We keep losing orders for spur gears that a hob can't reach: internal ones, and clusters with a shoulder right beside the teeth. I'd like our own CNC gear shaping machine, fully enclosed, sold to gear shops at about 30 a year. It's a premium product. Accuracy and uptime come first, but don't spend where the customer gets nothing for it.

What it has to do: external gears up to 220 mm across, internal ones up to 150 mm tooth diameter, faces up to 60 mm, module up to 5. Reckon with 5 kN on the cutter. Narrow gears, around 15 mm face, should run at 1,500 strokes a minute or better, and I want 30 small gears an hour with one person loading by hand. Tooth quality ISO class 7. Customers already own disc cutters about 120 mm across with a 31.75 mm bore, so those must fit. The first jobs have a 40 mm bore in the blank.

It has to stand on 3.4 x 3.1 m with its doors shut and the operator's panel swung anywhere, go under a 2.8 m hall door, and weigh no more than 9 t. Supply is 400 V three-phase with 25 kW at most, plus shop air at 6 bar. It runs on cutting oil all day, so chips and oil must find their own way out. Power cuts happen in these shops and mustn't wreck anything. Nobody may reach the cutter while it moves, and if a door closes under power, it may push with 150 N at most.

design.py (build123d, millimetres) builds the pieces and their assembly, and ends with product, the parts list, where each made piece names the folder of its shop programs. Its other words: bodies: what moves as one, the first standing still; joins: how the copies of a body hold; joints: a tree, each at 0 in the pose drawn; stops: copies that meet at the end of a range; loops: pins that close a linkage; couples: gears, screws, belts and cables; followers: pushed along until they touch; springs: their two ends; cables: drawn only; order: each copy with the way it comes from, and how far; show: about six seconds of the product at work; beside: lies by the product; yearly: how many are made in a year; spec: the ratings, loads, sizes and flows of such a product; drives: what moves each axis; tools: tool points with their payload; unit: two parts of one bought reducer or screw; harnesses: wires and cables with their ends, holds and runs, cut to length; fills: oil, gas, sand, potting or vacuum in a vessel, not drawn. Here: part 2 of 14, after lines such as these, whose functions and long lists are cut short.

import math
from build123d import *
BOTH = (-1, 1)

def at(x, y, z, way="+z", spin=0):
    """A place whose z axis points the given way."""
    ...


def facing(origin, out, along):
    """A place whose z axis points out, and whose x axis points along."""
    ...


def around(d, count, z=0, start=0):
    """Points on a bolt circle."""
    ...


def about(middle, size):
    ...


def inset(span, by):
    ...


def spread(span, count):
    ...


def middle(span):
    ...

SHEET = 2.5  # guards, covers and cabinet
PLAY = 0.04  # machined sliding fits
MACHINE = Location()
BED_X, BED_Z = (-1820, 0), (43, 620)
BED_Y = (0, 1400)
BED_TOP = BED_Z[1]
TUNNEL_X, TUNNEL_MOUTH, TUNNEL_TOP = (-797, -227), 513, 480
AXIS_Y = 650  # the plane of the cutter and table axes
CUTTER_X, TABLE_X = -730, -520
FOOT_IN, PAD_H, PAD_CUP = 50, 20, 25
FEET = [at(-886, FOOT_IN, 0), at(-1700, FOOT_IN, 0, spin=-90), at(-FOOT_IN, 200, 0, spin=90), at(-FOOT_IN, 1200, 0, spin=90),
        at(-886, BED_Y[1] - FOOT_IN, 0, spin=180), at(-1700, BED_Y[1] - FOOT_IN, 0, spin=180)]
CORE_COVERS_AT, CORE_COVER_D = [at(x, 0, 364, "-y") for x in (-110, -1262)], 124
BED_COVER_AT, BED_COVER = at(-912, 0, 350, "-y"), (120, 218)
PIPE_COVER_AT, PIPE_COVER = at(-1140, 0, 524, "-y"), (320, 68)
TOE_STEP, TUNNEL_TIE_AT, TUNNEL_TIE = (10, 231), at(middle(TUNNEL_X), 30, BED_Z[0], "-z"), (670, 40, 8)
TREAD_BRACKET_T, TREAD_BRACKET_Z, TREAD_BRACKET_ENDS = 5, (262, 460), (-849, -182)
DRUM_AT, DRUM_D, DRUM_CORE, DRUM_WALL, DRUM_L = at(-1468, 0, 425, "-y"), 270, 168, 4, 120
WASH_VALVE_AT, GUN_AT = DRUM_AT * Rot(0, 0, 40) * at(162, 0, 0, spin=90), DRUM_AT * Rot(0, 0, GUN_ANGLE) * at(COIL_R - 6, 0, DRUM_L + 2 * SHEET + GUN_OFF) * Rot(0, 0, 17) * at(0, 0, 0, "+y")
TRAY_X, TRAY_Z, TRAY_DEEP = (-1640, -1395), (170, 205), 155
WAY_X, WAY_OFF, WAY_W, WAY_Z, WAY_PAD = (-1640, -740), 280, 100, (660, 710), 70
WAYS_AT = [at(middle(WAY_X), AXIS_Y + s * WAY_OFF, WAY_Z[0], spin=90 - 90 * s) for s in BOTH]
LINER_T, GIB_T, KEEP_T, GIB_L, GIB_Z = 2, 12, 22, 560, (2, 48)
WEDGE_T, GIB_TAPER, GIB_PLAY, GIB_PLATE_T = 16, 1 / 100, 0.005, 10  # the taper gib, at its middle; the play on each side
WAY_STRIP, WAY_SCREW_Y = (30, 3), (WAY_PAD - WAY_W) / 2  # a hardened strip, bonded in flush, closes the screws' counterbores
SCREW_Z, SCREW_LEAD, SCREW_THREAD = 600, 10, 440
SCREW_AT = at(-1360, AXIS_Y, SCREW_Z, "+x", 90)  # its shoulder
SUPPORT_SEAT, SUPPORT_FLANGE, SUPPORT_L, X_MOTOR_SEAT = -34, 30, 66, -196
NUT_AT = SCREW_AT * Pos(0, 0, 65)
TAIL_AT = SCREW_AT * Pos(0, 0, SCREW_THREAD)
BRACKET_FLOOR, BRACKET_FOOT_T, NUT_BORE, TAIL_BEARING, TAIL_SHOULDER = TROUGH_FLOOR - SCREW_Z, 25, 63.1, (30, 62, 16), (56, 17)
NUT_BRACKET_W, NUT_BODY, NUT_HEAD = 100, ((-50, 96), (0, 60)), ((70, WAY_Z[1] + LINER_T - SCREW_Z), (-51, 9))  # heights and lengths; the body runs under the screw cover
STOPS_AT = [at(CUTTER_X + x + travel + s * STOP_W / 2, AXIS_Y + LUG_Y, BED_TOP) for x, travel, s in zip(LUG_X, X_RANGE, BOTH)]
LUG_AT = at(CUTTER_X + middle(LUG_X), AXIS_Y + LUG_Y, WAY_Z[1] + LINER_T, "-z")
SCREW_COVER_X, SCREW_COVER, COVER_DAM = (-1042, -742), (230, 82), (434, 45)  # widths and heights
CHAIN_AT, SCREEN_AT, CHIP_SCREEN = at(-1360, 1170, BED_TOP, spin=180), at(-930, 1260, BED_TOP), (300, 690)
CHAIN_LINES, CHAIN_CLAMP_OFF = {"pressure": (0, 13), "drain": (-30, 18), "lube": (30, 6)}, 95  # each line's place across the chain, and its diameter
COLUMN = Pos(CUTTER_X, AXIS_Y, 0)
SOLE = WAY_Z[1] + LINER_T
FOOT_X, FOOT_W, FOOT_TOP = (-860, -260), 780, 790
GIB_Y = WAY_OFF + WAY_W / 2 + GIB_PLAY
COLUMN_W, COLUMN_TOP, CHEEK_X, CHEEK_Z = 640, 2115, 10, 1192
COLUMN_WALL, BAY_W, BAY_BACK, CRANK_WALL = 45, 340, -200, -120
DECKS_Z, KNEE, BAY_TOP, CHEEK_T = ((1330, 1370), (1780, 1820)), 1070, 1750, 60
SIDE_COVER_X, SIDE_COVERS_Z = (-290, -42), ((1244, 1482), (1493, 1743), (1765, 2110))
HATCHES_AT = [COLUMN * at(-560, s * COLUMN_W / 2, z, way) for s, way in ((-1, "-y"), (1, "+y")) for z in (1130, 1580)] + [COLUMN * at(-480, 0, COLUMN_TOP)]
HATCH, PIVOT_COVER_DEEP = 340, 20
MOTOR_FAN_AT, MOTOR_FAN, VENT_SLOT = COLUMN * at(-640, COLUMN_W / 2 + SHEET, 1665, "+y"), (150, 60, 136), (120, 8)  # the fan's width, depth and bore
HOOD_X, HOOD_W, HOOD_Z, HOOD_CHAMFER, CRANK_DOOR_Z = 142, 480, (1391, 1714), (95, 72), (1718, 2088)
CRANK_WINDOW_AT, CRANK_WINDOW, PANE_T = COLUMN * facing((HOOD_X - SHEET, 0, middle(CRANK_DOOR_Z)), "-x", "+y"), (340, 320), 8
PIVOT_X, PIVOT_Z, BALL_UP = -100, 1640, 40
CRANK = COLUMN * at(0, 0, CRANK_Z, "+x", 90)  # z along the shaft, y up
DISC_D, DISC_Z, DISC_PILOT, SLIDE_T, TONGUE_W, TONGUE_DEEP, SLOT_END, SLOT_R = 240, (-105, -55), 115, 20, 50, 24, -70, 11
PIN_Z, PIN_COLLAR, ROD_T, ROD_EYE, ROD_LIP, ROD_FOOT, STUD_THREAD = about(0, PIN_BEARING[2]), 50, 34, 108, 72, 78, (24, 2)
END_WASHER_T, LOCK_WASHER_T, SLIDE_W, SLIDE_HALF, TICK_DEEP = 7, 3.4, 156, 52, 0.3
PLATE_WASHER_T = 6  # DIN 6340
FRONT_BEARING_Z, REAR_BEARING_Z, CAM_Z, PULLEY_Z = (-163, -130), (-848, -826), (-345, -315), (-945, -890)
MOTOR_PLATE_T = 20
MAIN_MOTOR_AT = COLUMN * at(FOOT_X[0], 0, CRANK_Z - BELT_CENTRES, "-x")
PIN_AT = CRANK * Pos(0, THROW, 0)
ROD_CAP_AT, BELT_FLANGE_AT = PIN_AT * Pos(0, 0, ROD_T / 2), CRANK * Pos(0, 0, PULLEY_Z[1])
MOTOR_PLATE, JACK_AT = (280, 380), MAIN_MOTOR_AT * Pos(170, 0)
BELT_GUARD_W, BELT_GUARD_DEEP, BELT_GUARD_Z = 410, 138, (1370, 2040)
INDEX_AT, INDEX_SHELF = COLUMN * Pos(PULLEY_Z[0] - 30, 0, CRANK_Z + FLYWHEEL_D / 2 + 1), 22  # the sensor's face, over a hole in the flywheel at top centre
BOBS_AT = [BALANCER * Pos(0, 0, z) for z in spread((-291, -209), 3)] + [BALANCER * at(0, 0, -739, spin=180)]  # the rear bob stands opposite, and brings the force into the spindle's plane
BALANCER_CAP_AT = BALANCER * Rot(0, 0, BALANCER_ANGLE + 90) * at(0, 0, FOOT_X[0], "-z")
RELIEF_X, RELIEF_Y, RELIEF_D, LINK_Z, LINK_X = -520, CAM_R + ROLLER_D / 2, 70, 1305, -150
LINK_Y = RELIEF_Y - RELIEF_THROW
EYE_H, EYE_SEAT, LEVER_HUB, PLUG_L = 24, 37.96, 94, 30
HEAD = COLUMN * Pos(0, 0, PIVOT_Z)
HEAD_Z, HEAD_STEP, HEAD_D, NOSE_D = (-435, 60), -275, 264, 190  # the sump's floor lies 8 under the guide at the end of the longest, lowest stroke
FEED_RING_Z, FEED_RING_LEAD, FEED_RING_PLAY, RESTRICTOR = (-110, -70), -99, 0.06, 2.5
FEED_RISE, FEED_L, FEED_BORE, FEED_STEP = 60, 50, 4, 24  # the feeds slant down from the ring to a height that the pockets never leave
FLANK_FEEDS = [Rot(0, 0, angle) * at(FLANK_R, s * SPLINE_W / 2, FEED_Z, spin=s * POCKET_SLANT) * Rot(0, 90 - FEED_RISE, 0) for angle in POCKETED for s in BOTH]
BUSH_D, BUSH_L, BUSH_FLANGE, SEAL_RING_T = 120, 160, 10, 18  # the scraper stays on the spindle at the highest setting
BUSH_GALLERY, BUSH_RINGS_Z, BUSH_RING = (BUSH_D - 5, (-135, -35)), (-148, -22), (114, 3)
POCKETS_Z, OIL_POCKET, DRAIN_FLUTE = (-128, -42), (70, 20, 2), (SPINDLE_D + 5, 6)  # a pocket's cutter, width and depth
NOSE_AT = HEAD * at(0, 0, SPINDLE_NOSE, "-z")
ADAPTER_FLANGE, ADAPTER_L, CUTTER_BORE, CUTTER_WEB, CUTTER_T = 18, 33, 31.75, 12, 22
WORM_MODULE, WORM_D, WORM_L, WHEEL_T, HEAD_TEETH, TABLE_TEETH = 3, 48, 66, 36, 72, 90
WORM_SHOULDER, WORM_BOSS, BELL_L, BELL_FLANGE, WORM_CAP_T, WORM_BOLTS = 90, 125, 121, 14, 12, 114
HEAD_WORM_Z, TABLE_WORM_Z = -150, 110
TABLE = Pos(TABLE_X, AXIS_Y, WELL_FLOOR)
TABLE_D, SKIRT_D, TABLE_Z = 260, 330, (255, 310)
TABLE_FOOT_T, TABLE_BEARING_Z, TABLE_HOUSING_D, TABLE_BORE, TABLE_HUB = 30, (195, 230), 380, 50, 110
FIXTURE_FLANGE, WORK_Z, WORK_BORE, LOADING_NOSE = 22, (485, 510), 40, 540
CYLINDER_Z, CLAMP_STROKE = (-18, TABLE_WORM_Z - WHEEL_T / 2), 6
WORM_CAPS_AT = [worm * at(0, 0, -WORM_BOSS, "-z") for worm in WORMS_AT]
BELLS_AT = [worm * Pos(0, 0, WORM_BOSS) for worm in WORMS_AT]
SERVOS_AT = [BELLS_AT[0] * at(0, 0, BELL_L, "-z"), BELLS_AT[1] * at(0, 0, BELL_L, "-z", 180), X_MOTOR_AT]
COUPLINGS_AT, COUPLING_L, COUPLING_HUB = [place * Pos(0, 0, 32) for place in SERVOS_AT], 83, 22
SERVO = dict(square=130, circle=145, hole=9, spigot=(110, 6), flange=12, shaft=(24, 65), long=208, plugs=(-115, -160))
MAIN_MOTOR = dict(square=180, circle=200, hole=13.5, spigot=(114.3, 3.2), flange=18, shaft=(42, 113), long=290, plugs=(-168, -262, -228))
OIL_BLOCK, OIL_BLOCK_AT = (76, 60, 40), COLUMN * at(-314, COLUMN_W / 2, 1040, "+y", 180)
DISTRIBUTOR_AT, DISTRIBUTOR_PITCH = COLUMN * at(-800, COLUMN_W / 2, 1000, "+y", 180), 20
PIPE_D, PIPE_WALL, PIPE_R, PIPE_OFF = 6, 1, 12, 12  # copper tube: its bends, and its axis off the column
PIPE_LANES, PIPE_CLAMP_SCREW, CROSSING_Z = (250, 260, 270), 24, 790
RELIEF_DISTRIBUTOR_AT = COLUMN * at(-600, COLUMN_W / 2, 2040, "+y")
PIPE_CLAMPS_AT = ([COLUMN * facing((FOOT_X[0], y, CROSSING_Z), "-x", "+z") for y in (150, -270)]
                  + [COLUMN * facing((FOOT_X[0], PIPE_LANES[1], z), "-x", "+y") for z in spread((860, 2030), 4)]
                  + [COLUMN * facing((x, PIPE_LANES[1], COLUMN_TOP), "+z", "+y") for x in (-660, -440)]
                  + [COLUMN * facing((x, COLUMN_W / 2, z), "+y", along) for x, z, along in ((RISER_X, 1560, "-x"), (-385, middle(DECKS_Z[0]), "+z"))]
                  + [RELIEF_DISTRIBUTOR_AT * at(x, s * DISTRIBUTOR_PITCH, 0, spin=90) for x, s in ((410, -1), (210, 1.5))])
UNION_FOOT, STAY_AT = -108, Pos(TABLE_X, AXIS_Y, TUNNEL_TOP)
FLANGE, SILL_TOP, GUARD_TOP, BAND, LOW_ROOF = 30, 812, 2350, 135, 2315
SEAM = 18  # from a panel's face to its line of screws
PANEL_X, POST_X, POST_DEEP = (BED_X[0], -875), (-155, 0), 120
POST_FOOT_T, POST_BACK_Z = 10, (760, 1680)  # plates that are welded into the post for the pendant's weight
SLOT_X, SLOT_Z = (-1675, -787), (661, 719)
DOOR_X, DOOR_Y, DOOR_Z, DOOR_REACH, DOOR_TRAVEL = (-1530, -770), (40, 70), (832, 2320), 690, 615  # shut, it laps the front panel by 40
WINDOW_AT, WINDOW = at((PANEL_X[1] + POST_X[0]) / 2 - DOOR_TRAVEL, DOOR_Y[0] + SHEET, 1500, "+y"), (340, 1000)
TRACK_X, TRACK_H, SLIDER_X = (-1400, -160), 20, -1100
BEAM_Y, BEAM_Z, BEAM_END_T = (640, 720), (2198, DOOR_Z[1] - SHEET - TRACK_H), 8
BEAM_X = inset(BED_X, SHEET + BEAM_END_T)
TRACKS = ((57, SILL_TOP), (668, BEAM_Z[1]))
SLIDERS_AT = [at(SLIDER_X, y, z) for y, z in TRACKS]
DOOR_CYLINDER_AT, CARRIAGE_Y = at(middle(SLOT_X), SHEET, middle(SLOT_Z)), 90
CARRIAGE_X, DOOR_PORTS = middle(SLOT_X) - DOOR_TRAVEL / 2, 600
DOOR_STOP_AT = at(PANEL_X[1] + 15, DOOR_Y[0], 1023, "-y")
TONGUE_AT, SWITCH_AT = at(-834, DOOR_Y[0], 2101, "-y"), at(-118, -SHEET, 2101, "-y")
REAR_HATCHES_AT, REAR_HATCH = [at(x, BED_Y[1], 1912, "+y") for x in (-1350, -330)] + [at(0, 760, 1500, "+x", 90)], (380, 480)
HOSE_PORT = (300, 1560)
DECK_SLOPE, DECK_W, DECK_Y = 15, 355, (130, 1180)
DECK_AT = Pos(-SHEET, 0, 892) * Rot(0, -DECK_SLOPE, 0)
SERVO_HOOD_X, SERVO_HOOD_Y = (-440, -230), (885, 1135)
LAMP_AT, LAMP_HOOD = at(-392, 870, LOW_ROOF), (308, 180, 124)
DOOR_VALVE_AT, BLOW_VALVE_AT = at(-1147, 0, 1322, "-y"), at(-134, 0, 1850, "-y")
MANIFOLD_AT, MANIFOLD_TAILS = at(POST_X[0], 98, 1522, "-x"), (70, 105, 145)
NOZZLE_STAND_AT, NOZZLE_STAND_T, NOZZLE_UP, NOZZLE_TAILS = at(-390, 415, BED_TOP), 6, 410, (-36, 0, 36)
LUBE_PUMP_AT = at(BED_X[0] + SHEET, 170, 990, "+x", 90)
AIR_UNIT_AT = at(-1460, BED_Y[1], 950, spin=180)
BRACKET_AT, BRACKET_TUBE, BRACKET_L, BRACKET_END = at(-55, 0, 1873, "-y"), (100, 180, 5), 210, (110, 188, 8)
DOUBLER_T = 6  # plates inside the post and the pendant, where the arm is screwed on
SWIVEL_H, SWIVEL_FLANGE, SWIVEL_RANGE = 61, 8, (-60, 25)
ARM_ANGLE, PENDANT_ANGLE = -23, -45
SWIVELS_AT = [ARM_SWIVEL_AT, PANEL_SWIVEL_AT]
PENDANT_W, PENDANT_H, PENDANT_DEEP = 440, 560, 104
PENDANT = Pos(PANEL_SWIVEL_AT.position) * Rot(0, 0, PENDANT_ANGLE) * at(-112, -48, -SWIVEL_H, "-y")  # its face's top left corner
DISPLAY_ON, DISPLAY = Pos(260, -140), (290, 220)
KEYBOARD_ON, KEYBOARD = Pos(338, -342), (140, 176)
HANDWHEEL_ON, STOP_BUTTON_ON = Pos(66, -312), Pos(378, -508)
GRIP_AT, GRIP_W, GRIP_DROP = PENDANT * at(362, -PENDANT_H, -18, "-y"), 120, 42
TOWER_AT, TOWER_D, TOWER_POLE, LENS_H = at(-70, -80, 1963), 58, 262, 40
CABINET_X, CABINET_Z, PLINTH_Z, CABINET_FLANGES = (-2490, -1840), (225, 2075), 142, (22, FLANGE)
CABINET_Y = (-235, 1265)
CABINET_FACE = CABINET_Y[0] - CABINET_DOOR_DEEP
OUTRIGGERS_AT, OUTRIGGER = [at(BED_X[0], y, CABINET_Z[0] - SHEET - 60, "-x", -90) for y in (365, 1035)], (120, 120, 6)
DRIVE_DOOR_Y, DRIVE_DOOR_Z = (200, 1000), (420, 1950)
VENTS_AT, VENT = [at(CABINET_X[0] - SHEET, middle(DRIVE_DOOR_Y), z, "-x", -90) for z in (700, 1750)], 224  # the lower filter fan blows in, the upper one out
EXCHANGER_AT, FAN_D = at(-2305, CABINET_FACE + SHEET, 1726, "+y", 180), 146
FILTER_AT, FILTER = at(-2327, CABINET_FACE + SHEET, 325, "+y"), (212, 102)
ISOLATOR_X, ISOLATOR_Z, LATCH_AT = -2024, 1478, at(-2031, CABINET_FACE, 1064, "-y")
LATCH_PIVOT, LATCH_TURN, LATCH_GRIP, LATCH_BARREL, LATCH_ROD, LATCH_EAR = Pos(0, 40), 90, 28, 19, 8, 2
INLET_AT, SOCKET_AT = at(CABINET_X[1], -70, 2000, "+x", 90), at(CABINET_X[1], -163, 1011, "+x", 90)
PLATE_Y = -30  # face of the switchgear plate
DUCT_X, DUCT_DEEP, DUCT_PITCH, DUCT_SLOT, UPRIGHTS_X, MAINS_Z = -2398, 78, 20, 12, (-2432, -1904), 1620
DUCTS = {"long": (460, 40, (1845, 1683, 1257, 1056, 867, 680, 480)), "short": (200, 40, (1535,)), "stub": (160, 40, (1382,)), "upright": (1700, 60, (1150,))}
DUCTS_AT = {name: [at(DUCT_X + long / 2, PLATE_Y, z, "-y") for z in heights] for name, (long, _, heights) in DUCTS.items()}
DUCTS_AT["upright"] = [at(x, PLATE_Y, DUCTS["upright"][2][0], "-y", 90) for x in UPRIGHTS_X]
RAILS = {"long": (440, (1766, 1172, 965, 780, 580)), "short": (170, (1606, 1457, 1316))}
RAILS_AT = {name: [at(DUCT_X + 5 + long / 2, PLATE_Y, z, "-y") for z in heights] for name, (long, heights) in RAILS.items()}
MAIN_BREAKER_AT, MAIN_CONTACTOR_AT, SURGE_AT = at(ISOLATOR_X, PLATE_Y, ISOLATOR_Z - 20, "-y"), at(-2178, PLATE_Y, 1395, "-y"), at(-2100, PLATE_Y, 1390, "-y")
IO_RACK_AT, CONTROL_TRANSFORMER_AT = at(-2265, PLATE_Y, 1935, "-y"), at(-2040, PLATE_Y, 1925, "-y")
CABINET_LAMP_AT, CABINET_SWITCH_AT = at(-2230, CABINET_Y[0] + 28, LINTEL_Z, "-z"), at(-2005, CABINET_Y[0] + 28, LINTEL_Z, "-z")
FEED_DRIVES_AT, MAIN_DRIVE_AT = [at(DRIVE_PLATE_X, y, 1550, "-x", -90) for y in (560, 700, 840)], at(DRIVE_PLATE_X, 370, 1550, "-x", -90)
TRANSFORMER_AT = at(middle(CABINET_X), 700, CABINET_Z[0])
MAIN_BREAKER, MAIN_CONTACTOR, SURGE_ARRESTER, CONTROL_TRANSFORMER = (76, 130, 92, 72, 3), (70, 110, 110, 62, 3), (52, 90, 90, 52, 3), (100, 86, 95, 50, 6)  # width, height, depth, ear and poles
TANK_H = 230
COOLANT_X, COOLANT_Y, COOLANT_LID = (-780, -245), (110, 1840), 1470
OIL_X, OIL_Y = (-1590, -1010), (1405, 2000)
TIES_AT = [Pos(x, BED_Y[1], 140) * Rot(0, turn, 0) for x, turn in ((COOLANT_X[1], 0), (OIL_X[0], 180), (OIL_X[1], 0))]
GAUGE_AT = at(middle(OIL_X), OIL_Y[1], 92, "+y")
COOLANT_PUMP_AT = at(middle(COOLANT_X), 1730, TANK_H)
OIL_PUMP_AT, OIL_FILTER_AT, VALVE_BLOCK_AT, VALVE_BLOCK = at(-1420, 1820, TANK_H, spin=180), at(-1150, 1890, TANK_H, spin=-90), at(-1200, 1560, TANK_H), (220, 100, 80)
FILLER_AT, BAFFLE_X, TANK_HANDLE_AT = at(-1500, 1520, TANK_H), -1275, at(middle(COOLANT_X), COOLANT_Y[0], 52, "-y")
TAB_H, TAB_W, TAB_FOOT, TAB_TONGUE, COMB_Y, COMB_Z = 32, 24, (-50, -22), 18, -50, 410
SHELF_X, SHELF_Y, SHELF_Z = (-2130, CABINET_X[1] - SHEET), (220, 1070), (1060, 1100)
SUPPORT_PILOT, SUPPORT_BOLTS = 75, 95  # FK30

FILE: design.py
DIE_SPRING_ID = 16.8  # inside

DRAG_CHAIN_HI = 25  # inside height
DRAG_CHAIN_BI = 103  # inside width
DRAG_CHAIN_HG = 35  # link height
DRAG_CHAIN_BA = 119  # outside width
DRAG_CHAIN_R = 100  # bend radius, to the links' middle
DRAG_CHAIN_P = 46  # link pitch
DRAG_CHAIN_N = 6  # links in each straight run as drawn
DRAG_CHAIN_H = 235  # height over the loop
DRAG_CHAIN_BR = 40  # bracket length
DRAG_CHAIN_HOLE = 6.5  # bracket holes

TABLE_BEARING_D = 160  # bore
TABLE_BEARING_OD = 295  # outer diameter
TABLE_BEARING_B = 35  # width
TABLE_BEARING_PITCH = 227.5  # rollers' circle
TABLE_BEARING_ROLLER = 14.0  # roller diameter, about
TABLE_BEARING_N = 12  # holes in each ring
TABLE_BEARING_PCI = 184  # inner ring's holes' circle
TABLE_BEARING_TH = 10  # inner ring's thread, right through
TABLE_BEARING_PCO = 270  # outer ring's holes' circle
TABLE_BEARING_HOLE = 11  # outer ring's screw hole
TABLE_BEARING_HEAD = 17.5  # counterbore diameter
TABLE_BEARING_SINK = 10.8  # counterbore depth

AIR_SERVICE_PORT = 13.16  # its major diameter
AIR_SERVICE_B = 40  # width and depth of each body
AIR_SERVICE_L = 94  # length along the pipe
AIR_SERVICE_UP = 68  # knob's top over the pipe
AIR_SERVICE_DOWN = 88  # bowl's end under the pipe
AIR_SERVICE_OFF = 30  # wall to the pipe's axis
AIR_SERVICE_HZ = 24  # bracket holes, above and below the pipe
AIR_SERVICE_HOLE = 5.5  # bracket hole

FEED_DRIVE = dict(w=110, h=230, deep=200, sink=60, ears=(94, 246), hole=6)
MAIN_DRIVE = dict(w=170, h=296, deep=230, sink=70, ears=(150, 314), hole=7)
DRIVE_BLOCKS, DRIVE_BLOCK_H = (100, 160), 8  # power and signal terminals, from the plate

OIL_GAUGE_C = 127  # bolts apart
OIL_GAUGE_L = 159  # length
OIL_GAUGE_W = 35  # width
OIL_GAUGE_T = 22  # depth off the wall
OIL_GAUGE_BOLT = 10  # bolt thread
OIL_GAUGE_BL = 21  # bolt length behind the seat


# ---------------------------------------------------------------- screws
SCREW_KINDS = {"Cap": "ISO4762", "Button": "ISO7380", "Hex": "ISO4017"}
CLEARANCE = {4: 4.5, 5: 5.5, 6: 6.6, 8: 9, 10: 11, 12: 13.5, 16: 17.5, 20: 22}
CAP_HEAD = {4: 7, 5: 8.5, 6: 10, 8: 13, 10: 16, 12: 18, 16: 24, 20: 30}
SOCKET = {4: 3, 5: 4, 6: 5, 8: 6, 10: 8, 12: 10, 16: 14, 20: 17}
BUTTON_HEAD = {4: (7.6, 2.5), 5: (9.5, 3), 6: (10.5, 4), 8: (14, 5)}
HEX_HEAD = {16: (24, 10), 24: (36, 15)}
SCREWS = {}  # the places of all screws, by kind and size


class Screws:
    """A set of like screws. spots: where their heads bear, in each of the frames; way: where the heads look."""

    def __init__(self, kind, d, length, frames, spots, way="+z"):
        self.d, self.length = d, length
        self.places = [frame * at(*spot, way) for frame in (frames if isinstance(frames, list) else [frames]) for spot in spots]
        self.first = self.places[:len(spots)]
        fitted = SCREWS.setdefault((kind, d, length), [])
        self.copies = [f"{kind} screw M{d}x{length}-{len(fitted) + k + 1}" for k in range(len(self.places))]
        fitted += self.places


def corners(w, h, z):
    return [(i * w / 2, j * h / 2, z) for i in BOTH for j in BOTH]


def pair(w, z):
    return [(s * w / 2, 0, z) for s in BOTH]


def panel_screws(frames, spots, way="+z"):
    return Screws("Button", 6, 12, frames, spots, way)


# Bed and infeed
LEVELLING_SCREWS = Screws("Hex", 24, 80, FEET, [(0, 0, PAD_H + 80)])
WAY_SCREWS = Screws("Cap", 16, 50, WAYS_AT, [(x, WAY_SCREW_Y, 22) for x in spread((-390, 390), 6)])
DRIVE_BRACKET_SCREWS = Screws("Cap", 12, 45, SCREW_AT, [(s * 88, BRACKET_FLOOR + BRACKET_FOOT_T, z) for s in BOTH for z in (-30, -170)], "+y")
SUPPORT_SCREWS = Screws("Cap", 10, 50, SCREW_AT, around(SUPPORT_BOLTS, 4, SUPPORT_SEAT - SUPPORT_FLANGE, 45), "-z")
NUT_SCREWS = Screws("Cap", 8, 35, NUT_AT, [spot for a in (15, 45, 135, 165) for spot in around(78, 2, -14, a)], "-z")
NUT_BRACKET_SCREWS = Screws("Cap", 12, 65, NUT_AT, [(s * 35, SOLE + COLUMN_WALL - SCREW_Z, z) for s in BOTH for z in inset(NUT_HEAD[1], 15)], "+y")
TAIL_SCREWS = Screws("Cap", 12, 45, TAIL_AT, [(s * 65, BRACKET_FLOOR + BRACKET_FOOT_T, 12) for s in BOTH], "+y")
STOP_SCREWS = Screws("Cap", 16, 50, STOPS_AT, [(0, 0, 24)])
LUG_SCREWS = Screws("Cap", 12, 45, LUG_AT, pair(30, 25))
SCREW_COVER_SCREWS = panel_screws(MACHINE, [(x, AXIS_Y + s * 138, BED_TOP + SHEET) for x in inset(SCREW_COVER_X, 40) for s in BOTH])
CHAIN_SCREWS = panel_screws(CHAIN_AT, [(-DRAG_CHAIN_BR / 2, s * (DRAG_CHAIN_BI / 2 - DRAG_CHAIN_HOLE), (DRAG_CHAIN_HG - DRAG_CHAIN_HI) / 2) for s in BOTH])
CARRIER_AT = Pos(CHAIN_AT.position.X + DRAG_CHAIN_BR / 2, AXIS_Y + COLUMN_W / 2, BED_TOP + DRAG_CHAIN_H + 1)
CARRIER_SCREWS = Screws("Cap", 8, 25, CARRIER_AT, [(x, 5, 45) for x in (-5, 68)], "+y")
CHAIN_CLAMPS_AT = [CHAIN_AT * Pos(-CHAIN_CLAMP_OFF, 0, z) for z in (0, DRAG_CHAIN_H + 1 - DRAG_CHAIN_HG)]
CHAIN_CLAMP_SCREWS = [Screws("Cap", 5, 45, place, [(0, s * 49, z) for s in BOTH], way) for place, z, way in zip(CHAIN_CLAMPS_AT, (DRAG_CHAIN_HG, 0), ("+z", "-z"))]
CHIP_SCREEN_SCREWS = panel_screws(SCREEN_AT, [(x, 22, SHEET) for x in inset(about(0, CHIP_SCREEN[0]), 40)])
SERVO_SCREWS = [Screws("Cap", 8, 25, place, around(SERVO["circle"], 4, -SERVO["flange"], 45), "-z") for place in SERVOS_AT]
COUPLING_SCREWS = [Screws("Cap", 8, 25, place, [(7, 21, z) for z in inset((0, COUPLING_L), COUPLING_HUB / 2)], "+x") for place in COUPLINGS_AT]
CORE_COVER_SCREWS = panel_screws(CORE_COVERS_AT, around(106, 3, SHEET, 90))
BED_COVER_SCREWS = panel_screws(BED_COVER_AT, corners(BED_COVER[0] - 24, BED_COVER[1] - 24, SHEET))
PIPE_COVER_SCREWS = panel_screws(PIPE_COVER_AT, pair(PIPE_COVER[0] - 24, SHEET))
TUNNEL_TIE_SCREWS = Screws("Cap", 10, 20, TUNNEL_TIE_AT, pair(TUNNEL_TIE[0] - 44, TUNNEL_TIE[2]))
WASH_VALVE_SCREWS = Screws("Button", 6, 30, WASH_VALVE_AT, [(0, s * 16, 20) for s in BOTH])
TREAD_BRACKET_SCREWS = Screws("Cap", 10, 20, MACHINE, [(x, -TREAD_BRACKET_T, z) for x in inset(TREAD_BRACKET_ENDS, 17) for z in (292, 368, 444)], "-y")
DRUM_SCREWS = panel_screws(DRUM_AT, around(100, 4, SHEET, 45))
TRAY_SCREWS = panel_screws(MACHINE, [(x, -SHEET, TRAY_Z[1] + 12) for x in inset(TRAY_X, 40)], "-y")
# Column and stroke drive
SIDES_AT = [COLUMN * at(middle(FOOT_X), 0, 0, spin=90 - 90 * s) for s in BOTH]
TAPER_GIB_AT, GIB_AT = [side * Pos(0, GIB_Y, WAY_Z[0]) for side in SIDES_AT]
GIB_PLATE_AT = TAPER_GIB_AT * facing(((FOOT_X[1] - FOOT_X[0]) / 2, 10, middle(GIB_Z)), "+x", "+y")
KEEP_PLATES_AT = [side * Pos(0, FOOT_W / 2, WAY_Z[0] - PLAY) for side in SIDES_AT]
GIB_SCREWS = Screws("Cap", 8, 35, GIB_AT, [(x, GIB_T + 25, middle(GIB_Z)) for x in (-208, -104, 104, 208)], "+y")
GIB_PLATE_SCREWS = Screws("Cap", 8, 25, GIB_PLATE_AT, [(30, s * 12, GIB_PLATE_T) for s in BOTH])
WEDGE_SUNK = 8  # the taper gib's thick end, under its plate
GIB_DRAW_SCREW, GIB_JACK_SCREW = [Screws("Cap", 8, 35, GIB_PLATE_AT, [(0, y, z)]) for y, z in ((-12, GIB_PLATE_T), (12, 35 - WEDGE_SUNK))]
KEEP_SCREWS = Screws("Cap", 12, 65, KEEP_PLATES_AT, [(x, -23, 45) for x in spread((-260, 260), 6)])
WAY_COVERS_AT = [COLUMN * Pos(FOOT_X[1], s * WAY_OFF, 765) for s in BOTH]
WIPERS_AT = [COLUMN * at(x, s * WAY_OFF, WAY_Z[1], spin=spin) for x, spin in zip(FOOT_X, (180, 0)) for s in BOTH]
WIPER_SCREWS = Screws("Button", 5, 10, WIPERS_AT, [(3, s * 30, 11) for s in BOTH], "+x")
WAY_COVER_SCREWS = panel_screws(WAY_COVERS_AT, [(SHEET, s * 35, -20) for s in BOTH], "+x")
HATCH_SCREWS = [panel_screws(place, corners(HATCH + 26, HATCH + 26, SHEET)) for place in HATCHES_AT]
MOTOR_FAN_SCREWS = Screws("Button", 5, 10, MOTOR_FAN_AT, corners(MOTOR_FAN[0] - 20, MOTOR_FAN[0] - 20, 5))
SIDE_COVER_SCREWS = panel_screws(COLUMN, [(x, -COLUMN_W / 2 - SHEET, z) for x in inset(SIDE_COVER_X, 15) for z in (*inset(SIDE_COVERS_Z[0], 20), *spread(inset(SIDE_COVERS_Z[2], 32), 3))], "-y")
PIVOT_COVER_SCREWS = Screws("Button", 6, 30, COLUMN, [(x, -COLUMN_W / 2 - PIVOT_COVER_DEEP, z) for x in inset(SIDE_COVER_X, 17) for z in inset(SIDE_COVERS_Z[1], 60)], "-y")
HOOD_SCREWS = panel_screws(COLUMN, [(CHEEK_X + SHEET, s * (HOOD_W / 2 + 18), z) for s in BOTH for z in spread(inset(HOOD_Z, 30), 3)], "+x")
SPLASH_SCREWS = panel_screws(COLUMN, [(CHEEK_X + SHEET, HOOD_W / 2 + 24, z) for z in spread(inset(CRANK_DOOR_Z, 30), 3)], "+x")
CATCH_AT = COLUMN * at(CHEEK_X, SHEET - HOOD_W / 2, middle(CRANK_DOOR_Z), "+x")
CATCH_SCREWS = Screws("Button", 5, 10, CATCH_AT, [(s * 24, 10, 3) for s in BOTH])
HANDLE_AT = COLUMN * at(76, -HOOD_W / 2, 1860, "-y", 90)
HANDLE_SCREWS = panel_screws(HANDLE_AT, pair(GRIP_W, -SHEET), "-z")
CRANK_WINDOW_SCREWS = panel_screws(CRANK_WINDOW_AT, corners(CRANK_WINDOW[0] + 32, CRANK_WINDOW[1] - 60, PANE_T))
FRONT_CAP_AT, REAR_CAP_AT = CRANK * Pos(0, 0, CRANK_WALL), CRANK * at(0, 0, FOOT_X[0], "-z")
FRONT_CAP_SCREWS = Screws("Cap", 8, 25, FRONT_CAP_AT, around(166, 6, 4))
REAR_CAP_SCREWS = Screws("Cap", 8, 25, REAR_CAP_AT, around(134, 4, 8, 45))
DISC_SCREWS = Screws("Cap", 12, 45, CRANK, [spot for a in (-30, 30) for spot in around(90, 2, DISC_Z[1] - 20, a)])
SLIDE_SCREWS = Screws("Cap", 12, 45, CRANK, [(s * 62, y, DISC_Z[1] + SLIDE_T + LOCK_WASHER_T) for s in BOTH for y in (-2, 42)])
STROKE_SCREW, STROKE_SEAT = (12, 100), -84  # threaded to its head, which is shut in a pocket of the disc, under the weight
STROKE_SCREW_AT = CRANK * at(0, STROKE_SEAT, DISC_Z[1] - TONGUE_DEEP / 2, "-y")
STROKE_POCKET, STROKE_CHANNEL = (about(0, 30), (STROKE_SEAT - STROKE_SCREW[0] - 0.2, STROKE_SEAT), 22), (about(0, 13), (-DISC_D / 2 - 10, SLOT_END + 10), 19)  # x, y and depth
WEIGHT_SCREWS = Screws("Cap", 12, 45, CRANK, [(s * 45, -80, DISC_Z[1] + 16) for s in BOTH])
BOB_SCREWS = [Screws("Cap", 12, 65, places, [(0, 16, 0)], "+y") for places in (BOBS_AT[:3], BOBS_AT[3:])]
BALANCER_CAP_SCREWS = Screws("Cap", 8, 25, BALANCER_CAP_AT, pair(102, 8))
END_WASHERS_AT = [PIN_AT * Pos(0, 0, PIN_Z[1]), CRANK * at(0, 0, PULLEY_Z[0], "-z"), MAIN_MOTOR_AT * Pos(0, 0, MAIN_MOTOR["shaft"][1]), NOSE_AT * Pos(0, 0, ADAPTER_L + CUTTER_WEB)]
LOCK_WASHERS_AT = [place * Pos(0, 0, END_WASHER_T) for place in END_WASHERS_AT[:3]]
END_SCREWS = [Screws("Hex", 16, 35, place, [(0, 0, LOCK_WASHER_T)]) for place in LOCK_WASHERS_AT] + [Screws("Hex", 16, 35, END_WASHERS_AT[3], [(0, 0, END_WASHER_T)])]
FLYWHEEL_SCREWS = Screws("Cap", 10, 35, END_WASHERS_AT[1], around(115, 6, 16))
MAIN_MOTOR_SCREWS = Screws("Cap", 12, 45, MAIN_MOTOR_AT, around(MAIN_MOTOR["circle"], 4, -MAIN_MOTOR["flange"], 45), "-z")
MOTOR_PLATE_SCREWS = Screws("Cap", 16, 50, MAIN_MOTOR_AT, corners(200, 330, MOTOR_PLATE_T + PLATE_WASHER_T))
ROD_CAP_SCREWS = Screws("Button", 5, 10, ROD_CAP_AT, around(94, 4, 4, 45))
BELT_FLANGE_SCREWS = panel_screws(BELT_FLANGE_AT, around(136, 3, SHEET, 30))
JACK_BLOCK_SCREWS = Screws("Cap", 10, 35, JACK_AT, [(0, s * 30, 11) for s in BOTH])
JACK_SCREW = Screws("Cap", 12, 65, MAIN_MOTOR_AT, [(MOTOR_PLATE[0] / 2 + 65, 0, 11)], "+x")
BELT_GUARD_SCREWS = panel_screws(COLUMN, [(FOOT_X[0] - SHEET, s * (BELT_GUARD_W / 2 + 18), z) for s in BOTH for z in inset(BELT_GUARD_Z, 60)], "-x")
INDEX_SCREWS = panel_screws(INDEX_AT, [(FOOT_X[0] + CUTTER_X - INDEX_AT.position.X - 3, s * 12, INDEX_SHELF + 30) for s in BOTH], "-x")
OIL_BLOCK_SCREWS = Screws("Cap", 8, 50, OIL_BLOCK_AT, [(s * 26, s * 19, OIL_BLOCK[2]) for s in BOTH])
DISTRIBUTOR_SCREWS = Screws("Button", 6, 30, DISTRIBUTOR_AT, [(0, s * 70, 20) for s in BOTH])
RELIEF_DISTRIBUTOR_SCREWS = Screws("Button", 6, 30, RELIEF_DISTRIBUTOR_AT, [(0, s * 60, 20) for s in BOTH])
PIPE_CLAMP_SCREWS = Screws("Cap", 5, 45, PIPE_CLAMPS_AT, [(PIPE_CLAMP_SCREW, 0, 2 * PIPE_OFF)])
EYES_AT = [COLUMN * Pos(x, LINK_Y, LINK_Z) for x in (RELIEF_X, LINK_X)]
LINK_SCREWS = [Screws("Cap", 16, 50, place, [(0, 0, -EYE_H / 2)], "-z") for place in EYES_AT]
# Head and table
TRUNNIONS_AT = [HEAD * at(PIVOT_X, s * (BAY_W / 2 + CHEEK_T), 0, way) for s, way in ((-1, "-y"), (1, "+y"))]
TRUNNION_SCREWS = Screws("Cap", 10, 35, TRUNNIONS_AT, around(78, 4, 15, 45))
TOP_CAP_AT, BUSH_AT = HEAD * Pos(0, 0, HEAD_Z[1]), HEAD * at(0, 0, HEAD_Z[0], "-z")
BUSH_RESTRICTORS_AT = [BUSH_AT * Rot(0, 0, angle) * at(BUSH_GALLERY[0] / 2 - 1, 0, z, "+x") for angle in range(45, 360, 90) for z in POCKETS_Z]
GUIDE_RESTRICTORS_AT = [HEAD * feed * Pos(0, 0, FEED_STEP - 1) for feed in FLANK_FEEDS]
RESTRICTORS = [(on, place) for on, places in (("Spindle bush", BUSH_RESTRICTORS_AT), ("Guide sleeve", GUIDE_RESTRICTORS_AT)) for place in places]
TOP_CAP_SCREWS = Screws("Cap", 8, 35, TOP_CAP_AT, around(245, 8, 15, 22.5))
BUSH_SCREWS = Screws("Cap", 8, 35, BUSH_AT, around(146, 6, BUSH_FLANGE + 9))
FEED_RING_SCREW = Screws("Cap", 8, 35, HEAD, [(HEAD_D / 2 - 3, 0, middle(FEED_RING_Z))], "+x")
HEAD_WHEEL_AT, TABLE_WHEEL_AT = HEAD * Pos(0, 0, HEAD_WORM_Z), TABLE * Pos(0, 0, TABLE_WORM_Z)
HEAD_WHEEL_SCREWS = Screws("Cap", 8, 50, HEAD_WHEEL_AT, around(182, 6, WHEEL_T / 2))
ADAPTER_SCREWS = Screws("Cap", 8, 25, NOSE_AT, around(68, 6, ADAPTER_FLANGE - 9))
WORM_CAP_SCREWS = [Screws("Cap", 8, 25, place, around(WORM_BOLTS, 4, WORM_CAP_T, 45)) for place in WORM_CAPS_AT]
BELL_SCREWS = [Screws("Cap", 8, 25, place, around(WORM_BOLTS, 4, BELL_FLANGE, 45)) for place in BELLS_AT]
TABLE_FOOT_SCREWS = Screws("Cap", 16, 50, TABLE, [(x, s * y, TABLE_FOOT_T - 5) for x, y in ((-175, 175), (60, 204), (245, 60)) for s in BOTH])
TABLE_BEARING_SCREWS = Screws("Cap", 10, 50, TABLE, around(270, 12, TABLE_BEARING_Z[1] - 10.8))
TABLE_SPINDLE_SCREWS = Screws("Cap", 10, 35, TABLE, around(184, 12, TABLE_Z[0] - 11))
TABLE_WHEEL_SCREWS = Screws("Cap", 10, 50, TABLE_WHEEL_AT, around(136, 6, -WHEEL_T / 2), "-z")
TABLE_SCREWS = Screws("Cap", 10, 50, TABLE, around(130, 6, TABLE_Z[0] + 32, 30))
FIXTURE_SCREWS = Screws("Cap", 10, 35, TABLE, around(190, 6, TABLE_Z[1] + FIXTURE_FLANGE - 11))
CYLINDER_SCREWS = Screws("Cap", 8, 120, TABLE, around(90, 4, CYLINDER_Z[0], 45), "-z")
STAY_SCREWS = panel_screws(STAY_AT, [(s * 10, -112, -SHEET) for s in BOTH], "-z")
UNION_SCREWS = panel_screws(TABLE, [(s * 10, -24, UNION_FOOT - SHEET) for s in BOTH], "-z")
# Guard and door
WALL_Y = {"left": inset(BED_Y, FLANGE + 0.5), "right": (POST_DEEP, BED_Y[1] - FLANGE - 0.5)}
REAR_X = {"left": PANEL_X, "right": (PANEL_X[1] + 3, 0)}
SEAM_SEAL_AT, SEAM_SEAL = Pos(REAR_X["left"][1], BED_Y[1] - SEAM, BED_TOP), (4.5, 20)  # squeezed by a third between the rear walls
FRONT_SEAM = [(x, SEAM) for x in spread(inset(PANEL_X, 60), 4)]
LEFT_SEAM = [(BED_X[0] + SEAM, y) for y in spread(inset(WALL_Y["left"], 60), 4)] + [(x, BED_Y[1] - SEAM) for x in spread(inset(REAR_X["left"], 60), 3)]
RIGHT_SEAM = [(-SEAM, y) for y in spread(inset(WALL_Y["right"], 60), 4)] + [(x, BED_Y[1] - SEAM) for x in spread(inset(REAR_X["right"], 60), 3)]
SILL_SCREWS = panel_screws(MACHINE, [(x, 28, BED_TOP + SHEET) for x in spread((BED_X[0] + 60, POST_X[0] - 60), 6)])
PANEL_SCREWS = panel_screws(MACHINE, [(x, y, SILL_TOP + SHEET) for x, y in FRONT_SEAM])
WALL_SCREWS = panel_screws(MACHINE, [(x, y, BED_TOP + SHEET) for x, y in LEFT_SEAM + RIGHT_SEAM])
POST_SCREWS = Screws("Cap", 10, 35, MACHINE, [(x, y, BED_TOP + SHEET + POST_FOOT_T) for x in inset(POST_X, 35) for y in (30, 95)])
POST_WALL_SCREWS = panel_screws(MACHINE, [(-SEAM, POST_DEEP + SHEET, z) for z in spread((1020, POST_BACK_Z[1] - 20), 3)], "+y")
HIGH_ROOF_SCREWS = panel_screws(MACHINE, [(x, y, GUARD_TOP) for x, y in FRONT_SEAM + LEFT_SEAM + [(x, POST_DEEP / 2) for x in inset(POST_X, 35)]])
LOW_ROOF_SCREWS = panel_screws(MACHINE, [(x, y, LOW_ROOF) for x, y in RIGHT_SEAM])
LEDGE_SCREWS = panel_screws(MACHINE, [(x, SEAM, SILL_TOP + 6) for x in (-800, -510, -220)])
APRON_SCREWS = panel_screws(MACHINE, [(x, 118, BED_TOP + SHEET) for x in (-740, -460)])
DECK_SCREWS = panel_screws(MACHINE, [(0, y, DECK_AT.position.Z + 26) for y in spread(inset(DECK_Y, 45), 5)], "+x")
SERVO_HOOD_SCREWS = panel_screws(MACHINE, [(SERVO_HOOD_X[1] + 22, y, BED_TOP + SHEET) for y in inset(SERVO_HOOD_Y, 40)])
BEAM_ENDS_AT = [at(x, middle(BEAM_Y), middle(BEAM_Z), way) for x, way in zip(BEAM_X, ("-x", "+x"))]
BEAM_SCREWS = panel_screws(BEAM_ENDS_AT, pair(50, BEAM_END_T + SHEET))
TRACKS_AT = [at(middle(TRACK_X), y, z) for y, z in TRACKS]
TRACK_SCREWS = [Screws("Button", 5, 10, place, [(x, 0, 3) for x in spread((-580, 580), 6)]) for place in TRACKS_AT]
SLIDER_SCREWS = Screws("Button", 5, 10, SLIDERS_AT, [(x, 0, TRACK_H + SHEET) for x in (-220, 0, 220)])
WINDOW_SCREWS = panel_screws(WINDOW_AT, [(s * (WINDOW[0] / 2 + 16), y, PANE_T) for s in BOTH for y in spread(about(0, WINDOW[1]), 5)])
DOOR_CYLINDER_SCREWS = panel_screws(DOOR_CYLINDER_AT, [(s * 458, -SHEET, z) for s in BOTH for z in (-12, 12)], "-y")
CARRIAGE_SCREWS = panel_screws(MACHINE, [(CARRIAGE_X + s * 30, CARRIAGE_Y + SHEET, middle(SLOT_Z)) for s in BOTH], "+y")
DOOR_ARM_SCREWS = panel_screws(MACHINE, [(DOOR_X[0] - SHEET, 58, z) for z in (870, 940)], "-x")
DOOR_STOP_SCREWS = Screws("Cap", 6, 16, DOOR_STOP_AT, pair(14, -SHEET), "-z")
TONGUE_SCREWS = Screws("Button", 5, 10, TONGUE_AT, pair(14, -SHEET), "-z")
SWITCH_SCREWS = Screws("Cap", 5, 45, SWITCH_AT, corners(48, 110, 36))
REAR_HATCH_SCREWS = panel_screws(REAR_HATCHES_AT, [(s * (REAR_HATCH[0] / 2 + 15), y, SHEET) for s in BOTH for y in about(0, REAR_HATCH[1] - 160)])
LAMP_SCREWS = Screws("Button", 5, 10, LAMP_AT, pair(264, 3))
LAMP_HOOD_SCREWS = Screws("Cap", 6, 130, LAMP_AT, [(0, s * 76, LAMP_HOOD[2]) for s in BOTH])
DOOR_VALVE_SCREWS = Screws("Cap", 5, 45, DOOR_VALVE_AT, pair(50, 38))
BLANK_SCREW = panel_screws(at(-1052, 0, 1395, "-y"), [(0, 0, 0)])  # closes a spare fixing hole above the door valve
BLOW_VALVE_SCREWS = Screws("Cap", 5, 45, BLOW_VALVE_AT, [(0, y, 38) for y in (-20, -80)])
MANIFOLD_SCREWS = panel_screws(MANIFOLD_AT, pair(24, -SHEET), "-z")
NOZZLE_STAND_SCREWS = Screws("Cap", 6, 16, NOZZLE_STAND_AT, [(s * 24, -20, NOZZLE_STAND_T) for s in BOTH])
NOZZLES_AT = NOZZLE_STAND_AT * at(0, 0, NOZZLE_UP, "+y", 180)
NOZZLE_SCREWS = Screws("Cap", 6, 16, NOZZLES_AT, pair(84, -NOZZLE_STAND_T), "-z")

LUBE_PUMP_SCREWS = panel_screws(LUBE_PUMP_AT, pair(222, 4))
AIR_UNIT_SCREWS = Screws("Button", 5, 10, AIR_UNIT_AT, [(0, -4, s * AIR_SERVICE_HZ) for s in BOTH], "-y")
# Pendant
BRACKET_SCREWS = Screws("Cap", 10, 20, BRACKET_AT, corners(60, 140, -SHEET - DOUBLER_T), "-z")
SWIVEL_TOP_SCREWS = [Screws("Cap", 6, 16, place, around(76, 4, SWIVEL_FLANGE, 45)) for place in SWIVELS_AT]
SWIVEL_FOOT_SCREWS = [Screws("Cap", 6, 16, place, around(76, 4, SWIVEL_H - SWIVEL_FLANGE, 45 - ARM_ANGLE), "-z") for place in SWIVELS_AT]
PENDANT_BACK_SCREWS = [Screws("Button", 5, 10, PENDANT, [(u, -v, 14 - PENDANT_DEEP) for v in (60, 280, 500)], way) for u, way in ((0, "-x"), (PENDANT_W, "+x"))]
GRIP_SCREWS = panel_screws(GRIP_AT, pair(GRIP_W, -SHEET), "-z")
DISPLAY_SCREWS = Screws("Button", 4, 10, PENDANT * DISPLAY_ON, corners(DISPLAY[0] - 12, DISPLAY[1] - 12, 5))
KEYBOARD_SCREWS = Screws("Button", 4, 10, PENDANT * KEYBOARD_ON, corners(KEYBOARD[0] - 12, KEYBOARD[1] - 12, 5))
HANDWHEEL_SCREWS = Screws("Button", 4, 10, PENDANT * HANDWHEEL_ON, around(68, 3, -SHEET, 90), "-z")
TOWER_TIE = Screws("Cap", 6, 130, TOWER_AT, [(0, 0, TOWER_POLE + 24 + 3 * LENS_H - 6)])
TOWER_SCREWS = Screws("Button", 4, 10, TOWER_AT, around(38, 3, 4))
# Cabinet
OUTRIGGER_SCREWS = Screws("Cap", 16, 50, OUTRIGGERS_AT, [(s * 85, y, 15) for s in BOTH for y in (-70, 35)])
PLINTH_SCREWS = Screws("Cap", 10, 20, OUTRIGGERS_AT, [(0, OUTRIGGER[1] / 2 + SHEET, z) for z in (110, 580)], "+y")
DRIVE_DOOR_SCREWS = panel_screws(MACHINE, [(CABINET_X[0] - SHEET, y, z) for y in inset(DRIVE_DOOR_Y, -15) for z in spread(DRIVE_DOOR_Z, 4)], "-x")
VENT_SCREWS = Screws("Button", 4, 10, VENTS_AT, corners(VENT + 18, VENT + 18, 7))
EXCHANGER_SCREWS = Screws("Button", 5, 10, EXCHANGER_AT, [(s * 112, y, -SHEET) for s in BOTH for y in (-280, 190)], "-z")
FILTER_SCREWS = Screws("Button", 4, 10, FILTER_AT, corners(FILTER[0] + 16, FILTER[1], 7))
ISOLATOR_AT = at(ISOLATOR_X, CABINET_FACE, ISOLATOR_Z, "-y")
ISOLATOR_SCREWS = Screws("Button", 5, 10, ISOLATOR_AT, pair(50, -SHEET), "-z")
LATCH_SCREWS = Screws("Button", 4, 10, LATCH_AT, [(0, s * 62, -SHEET - LATCH_EAR) for s in BOTH], "-z")
INLET_SCREWS = Screws("Button", 5, 10, INLET_AT, [(0, y, -SHEET) for y in (-40, 45)], "-z")
SOCKET_SCREWS = Screws("Button", 4, 10, SOCKET_AT, pair(26, -SHEET), "-z")
DUCT_SCREWS = [Screws("Button", 5, 10, DUCTS_AT[name], pair(long - 60, 2)) for name, (long, _, _) in DUCTS.items()]
RAIL_SCREWS = [Screws("Button", 5, 10, RAILS_AT[name], pair(long - 16, 1)) for name, (long, _) in RAILS.items()]
GEAR_SCREWS = [Screws("Button", 5, 10, place, [(0, s * half, 4) for s in BOTH]) for place, half in
               ((MAIN_BREAKER_AT, MAIN_BREAKER[3]), (MAIN_CONTACTOR_AT, MAIN_CONTACTOR[3]), (SURGE_AT, SURGE_ARRESTER[3]), (IO_RACK_AT, 60), (CONTROL_TRANSFORMER_AT, CONTROL_TRANSFORMER[3]))]
CABINET_LAMP_SCREWS = Screws("Button", 5, 10, CABINET_LAMP_AT, pair(316, 3))
CABINET_SWITCH_SCREWS = Screws("Button", 5, 10, CABINET_SWITCH_AT, pair(40, 3))
FEED_DRIVE_SCREWS = Screws("Button", 5, 10, FEED_DRIVES_AT, corners(*FEED_DRIVE["ears"], 3))
MAIN_DRIVE_SCREWS = panel_screws(MAIN_DRIVE_AT, corners(*MAIN_DRIVE["ears"], 3))
TRANSFORMER_SCREWS = Screws("Cap", 6, 16, TRANSFORMER_AT, corners(230, 340, 6))
# Coolant and oil units
GAUGE_NUTS_AT = [GAUGE_AT * at(0, s * OIL_GAUGE_C / 2, -SHEET, "-z") for s in BOTH]
TIE_SCREWS = Screws("Cap", 10, 20, TIES_AT, [(32, 5, 0)], "+y")
LID_SCREWS = [panel_screws(MACHINE, [(x, y, TANK_H - 14) for y in inset(ys, 80)], way)
              for xs, ys in ((COOLANT_X, (COOLANT_LID, COOLANT_Y[1])), (OIL_X, OIL_Y)) for x, way in zip(xs, ("-x", "+x"))]
COOLANT_PUMP_SCREWS = Screws("Cap", 6, 16, COOLANT_PUMP_AT, around(160, 4, 10, 45))
OIL_PUMP_SCREWS = Screws("Cap", 6, 16, OIL_PUMP_AT, around(232, 4, 10, 60))
OIL_FILTER_SCREWS = Screws("Cap", 6, 16, OIL_FILTER_AT, around(115, 2, 10, 90))
FILLER_SCREWS = Screws("Button", 5, 10, FILLER_AT, around(72, 3, 3))
VALVE_BLOCK_SCREWS = panel_screws(VALVE_BLOCK_AT, corners(190, 70, -SHEET), "-z")
CLAMP_VALVE_AT = VALVE_BLOCK_AT * Pos(0, 20, VALVE_BLOCK[2])
CLAMP_VALVE_SCREWS = Screws("Cap", 5, 45, CLAMP_VALVE_AT, [(-20.25, 15.5, 36), (20.25, 16.25, 36), (20.25, -16.25, 36), (-20.25, -15.5, 36)])  # NG6
# Panels and light things are screwed into threads tapped in the bare sheet, without collars
# Where heavy things are screwed to sheet, it has clinch nuts
CLINCH_NUTS = [(piece, place * at(0, 0, -grip - SHEET, "-z")) for piece, screws, grip in (
    ("Work roof", LAMP_HOOD_SCREWS, LAMP_HOOD[2]), ("Cabinet plinth", TRANSFORMER_SCREWS, 6),
    ("Coolant lid", COOLANT_PUMP_SCREWS, 10), ("Oil lid", OIL_PUMP_SCREWS, 10), ("Oil lid", OIL_FILTER_SCREWS, 10)) for place in screws.places]


# ---------------------------------------------------------------- mounts for cable ties
MOUNTS = {"Tie tab": [], "Tie bracket": []}  # welded and screwed: the piece that carries each, and its place


def tie_mounts(kind, on, out, along, *spots, frame=MACHINE):
    """A row of mounts on one face of a piece, pointing the way that the cables go. Gives their copies, and the places on their tongues."""
    places = [frame * facing(p, out, along) for p in spots]
    row = [(f"{kind}-{len(MOUNTS[kind]) + k + 1}", place * Pos(0, 0, TAB_H)) for k, place in enumerate(places)]
    MOUNTS[kind] += [(on, place) for place in places]
    return row


def tabs(*row, **more):
    return tie_mounts("Tie tab", *row, **more)


def brackets(*row):
    return tie_mounts("Tie bracket", *row)


def mounts_on(piece):
    return [f"{kind}-{k + 1}" for kind, fitted in MOUNTS.items() for k, (on, _) in enumerate(fitted) if on == piece]


PLATE_BACK, REAR_WALL_Y, COLUMN_REAR = PLATE_Y + SHEET, BED_Y[1] - SHEET, AXIS_Y + COLUMN_W / 2
GUARD_RISER = tabs("Switchgear plate", "+y", "+z", *[(-2298, PLATE_BACK, z) for z in spread((540, 1740), 4)]) + tabs("Switchgear plate", "+y", "+x", (-2100, PLATE_BACK, 1960))
COLUMN_RISER = tabs("Switchgear plate", "+y", "+z", *[(-2158, PLATE_BACK, z) for z in (540, 900)])
FAN_TABS = tabs("Cabinet left side", "+x", "+y", *[(CABINET_X[0] + SHEET, 165, z) for z in (780, 1620)])
BUS_TABS = tabs("Cabinet roof", "-z", "+y", (-2300, 200, CABINET_Z[1] - SHEET))
FEEDER_TABS = tabs("Cabinet plinth", "+z", "+y", *[(UPRIGHTS_X[0], y, CABINET_Z[0]) for y in (260, 700)]) + tabs("Cabinet plinth", "+z", "+x", (-2205, 915, CABINET_Z[0]))
SUPPLY_TABS = tabs("Cabinet plinth", "+z", "+y", (UPRIGHTS_X[1], 80, CABINET_Z[0])) + tabs("Cabinet right side", "-x", "+z", *[(SHELF_X[1], 170, z) for z in spread((400, 1660), 4)])
LOOP_TABS = tabs("Cabinet back", "-y", "+z", (-2085, CABINET_Y[1] - SHEET, 1380)) + tabs("Left rear wall", "-y", "-z", (-1640, REAR_WALL_Y, 1430))
TABLE_TABS = (tabs("Left rear wall", "-y", "+x", *[(x, REAR_WALL_Y, 1020) for x in (-1520, -1160)])
              + tabs("Right rear wall", "-y", "+x", *[(x, REAR_WALL_Y, 1020) for x in (-790, -520)]))
ROOF_TABS = (tabs("Left wall", "+x", "+y", (BED_X[0] + SHEET, 430, 2220)) + tabs("Roof beam", "-y", "+x", *[(x, BEAM_Y[1] - SHEET, 2250) for x in (-1560, -1200, -840, -480, -230)])
             + tabs("Right wall", "-x", "-y", (-SHEET, 440, 2240)) + tabs("Right wall", "-x", "-z", (-SHEET, 170, 2040)))
PENDANT_TABS = tabs("Pendant case", "-z", "-y", (108, -170, -SHEET), frame=PENDANT)
AIR_TABS = tabs("Left wall", "+x", "+y", *[(BED_X[0] + SHEET, y, 760) for y in (280, 760, 1200)])
PUMP_TABS = tabs("Cabinet plinth", "+z", "+y", *[(x, y, CABINET_Z[0]) for x, y in ((-2028, 220), (-1950, 620), (-1950, 1120))])
COLUMN_BRACKETS = brackets("Column", "+y", "+z", *[(-1540, COLUMN_REAR, z) for z in (1280, 1660, 1980)])
SERVO_BRACKETS = brackets("Column", "+y", "+x", *[(x, COLUMN_REAR, 1825) for x in (-1380, -1160)]) + brackets("Column", "+y", "-z", (-1044, COLUMN_REAR, 1400))
CROWN_BRACKETS = brackets("Column", "+z", "-y", *[(-1490, y, COLUMN_TOP) for y in (860, 540)]) + brackets("Column", "+z", "+x", *[(x, 430, COLUMN_TOP) for x in spread((-1240, -780), 3)])
INDEX_BRACKETS = brackets("Column", "+z", "-x", (-1560, 730, COLUMN_TOP))
BED_BRACKETS = brackets("Bed", "+y", "+x", *[(x, BED_Y[1], 560) for x in (-1660, -1360, -920, -620, -340)])
LID_BRACKETS = brackets("Coolant lid", "+z", "+y", (-750, 1690, TANK_H))
SENSOR_TABS = tabs("Left wall", "+x", "-z", (BED_X[0] + SHEET, 420, 1020))
LAMP_TABS = tabs("Cabinet roof", "-z", "-x", (-2120, CABINET_LAMP_AT.position.Y + 50, CABINET_Z[1] - SHEET))
LUBE_TIES = tabs("Left wall", "+x", "+y", *[(BED_X[0] + SHEET, y, 900) for y in (540, 860)]) + brackets("Bed", "+z", "+x", *[(x, 1072, BED_TOP) for x in (-1660, -1300)])
BLOW_TABS = (tabs("Left rear wall", "-y", "+x", (-1160, REAR_WALL_Y, 1120)) + tabs("Right rear wall", "-y", "+x", *[(x, REAR_WALL_Y, 1120) for x in (-700, -260)])
             + tabs("Right wall", "-x", "-y", *[(-SHEET, y, 1120) for y in (1140, 760, 380)]) + tabs("Right wall", "-x", "+z", (-SHEET, 190, 1450)))
NOZZLE_TABS = tabs("Post back", "+y", "-z", *[(-90, POST_DEEP, z) for z in (1615, 1250)])
COOLANT_TIES = brackets("Bed", "+x", "-y", *[(BED_X[1], y, 330) for y in (1300, 750)]) + tabs("Right wall", "+x", "+z", *[(0, HOSE_PORT[0], z) for z in (760, 1150)])
TUNNEL_BRACKETS = brackets("Bed", "+y", "+x", (-900, BED_Y[1], 430)) + brackets("Bed", "-z", "-y", *[(TUNNEL_X[0] + 42, y, TUNNEL_TOP) for y in (1170, 980, 430)])
MOUNT_SCREWS = {piece: panel_screws([place for on, place in MOUNTS["Tie bracket"] if on == piece], [(middle(TAB_FOOT) - 3, 0, SHEET)]) for piece in ("Column", "Bed", "Coolant lid")}
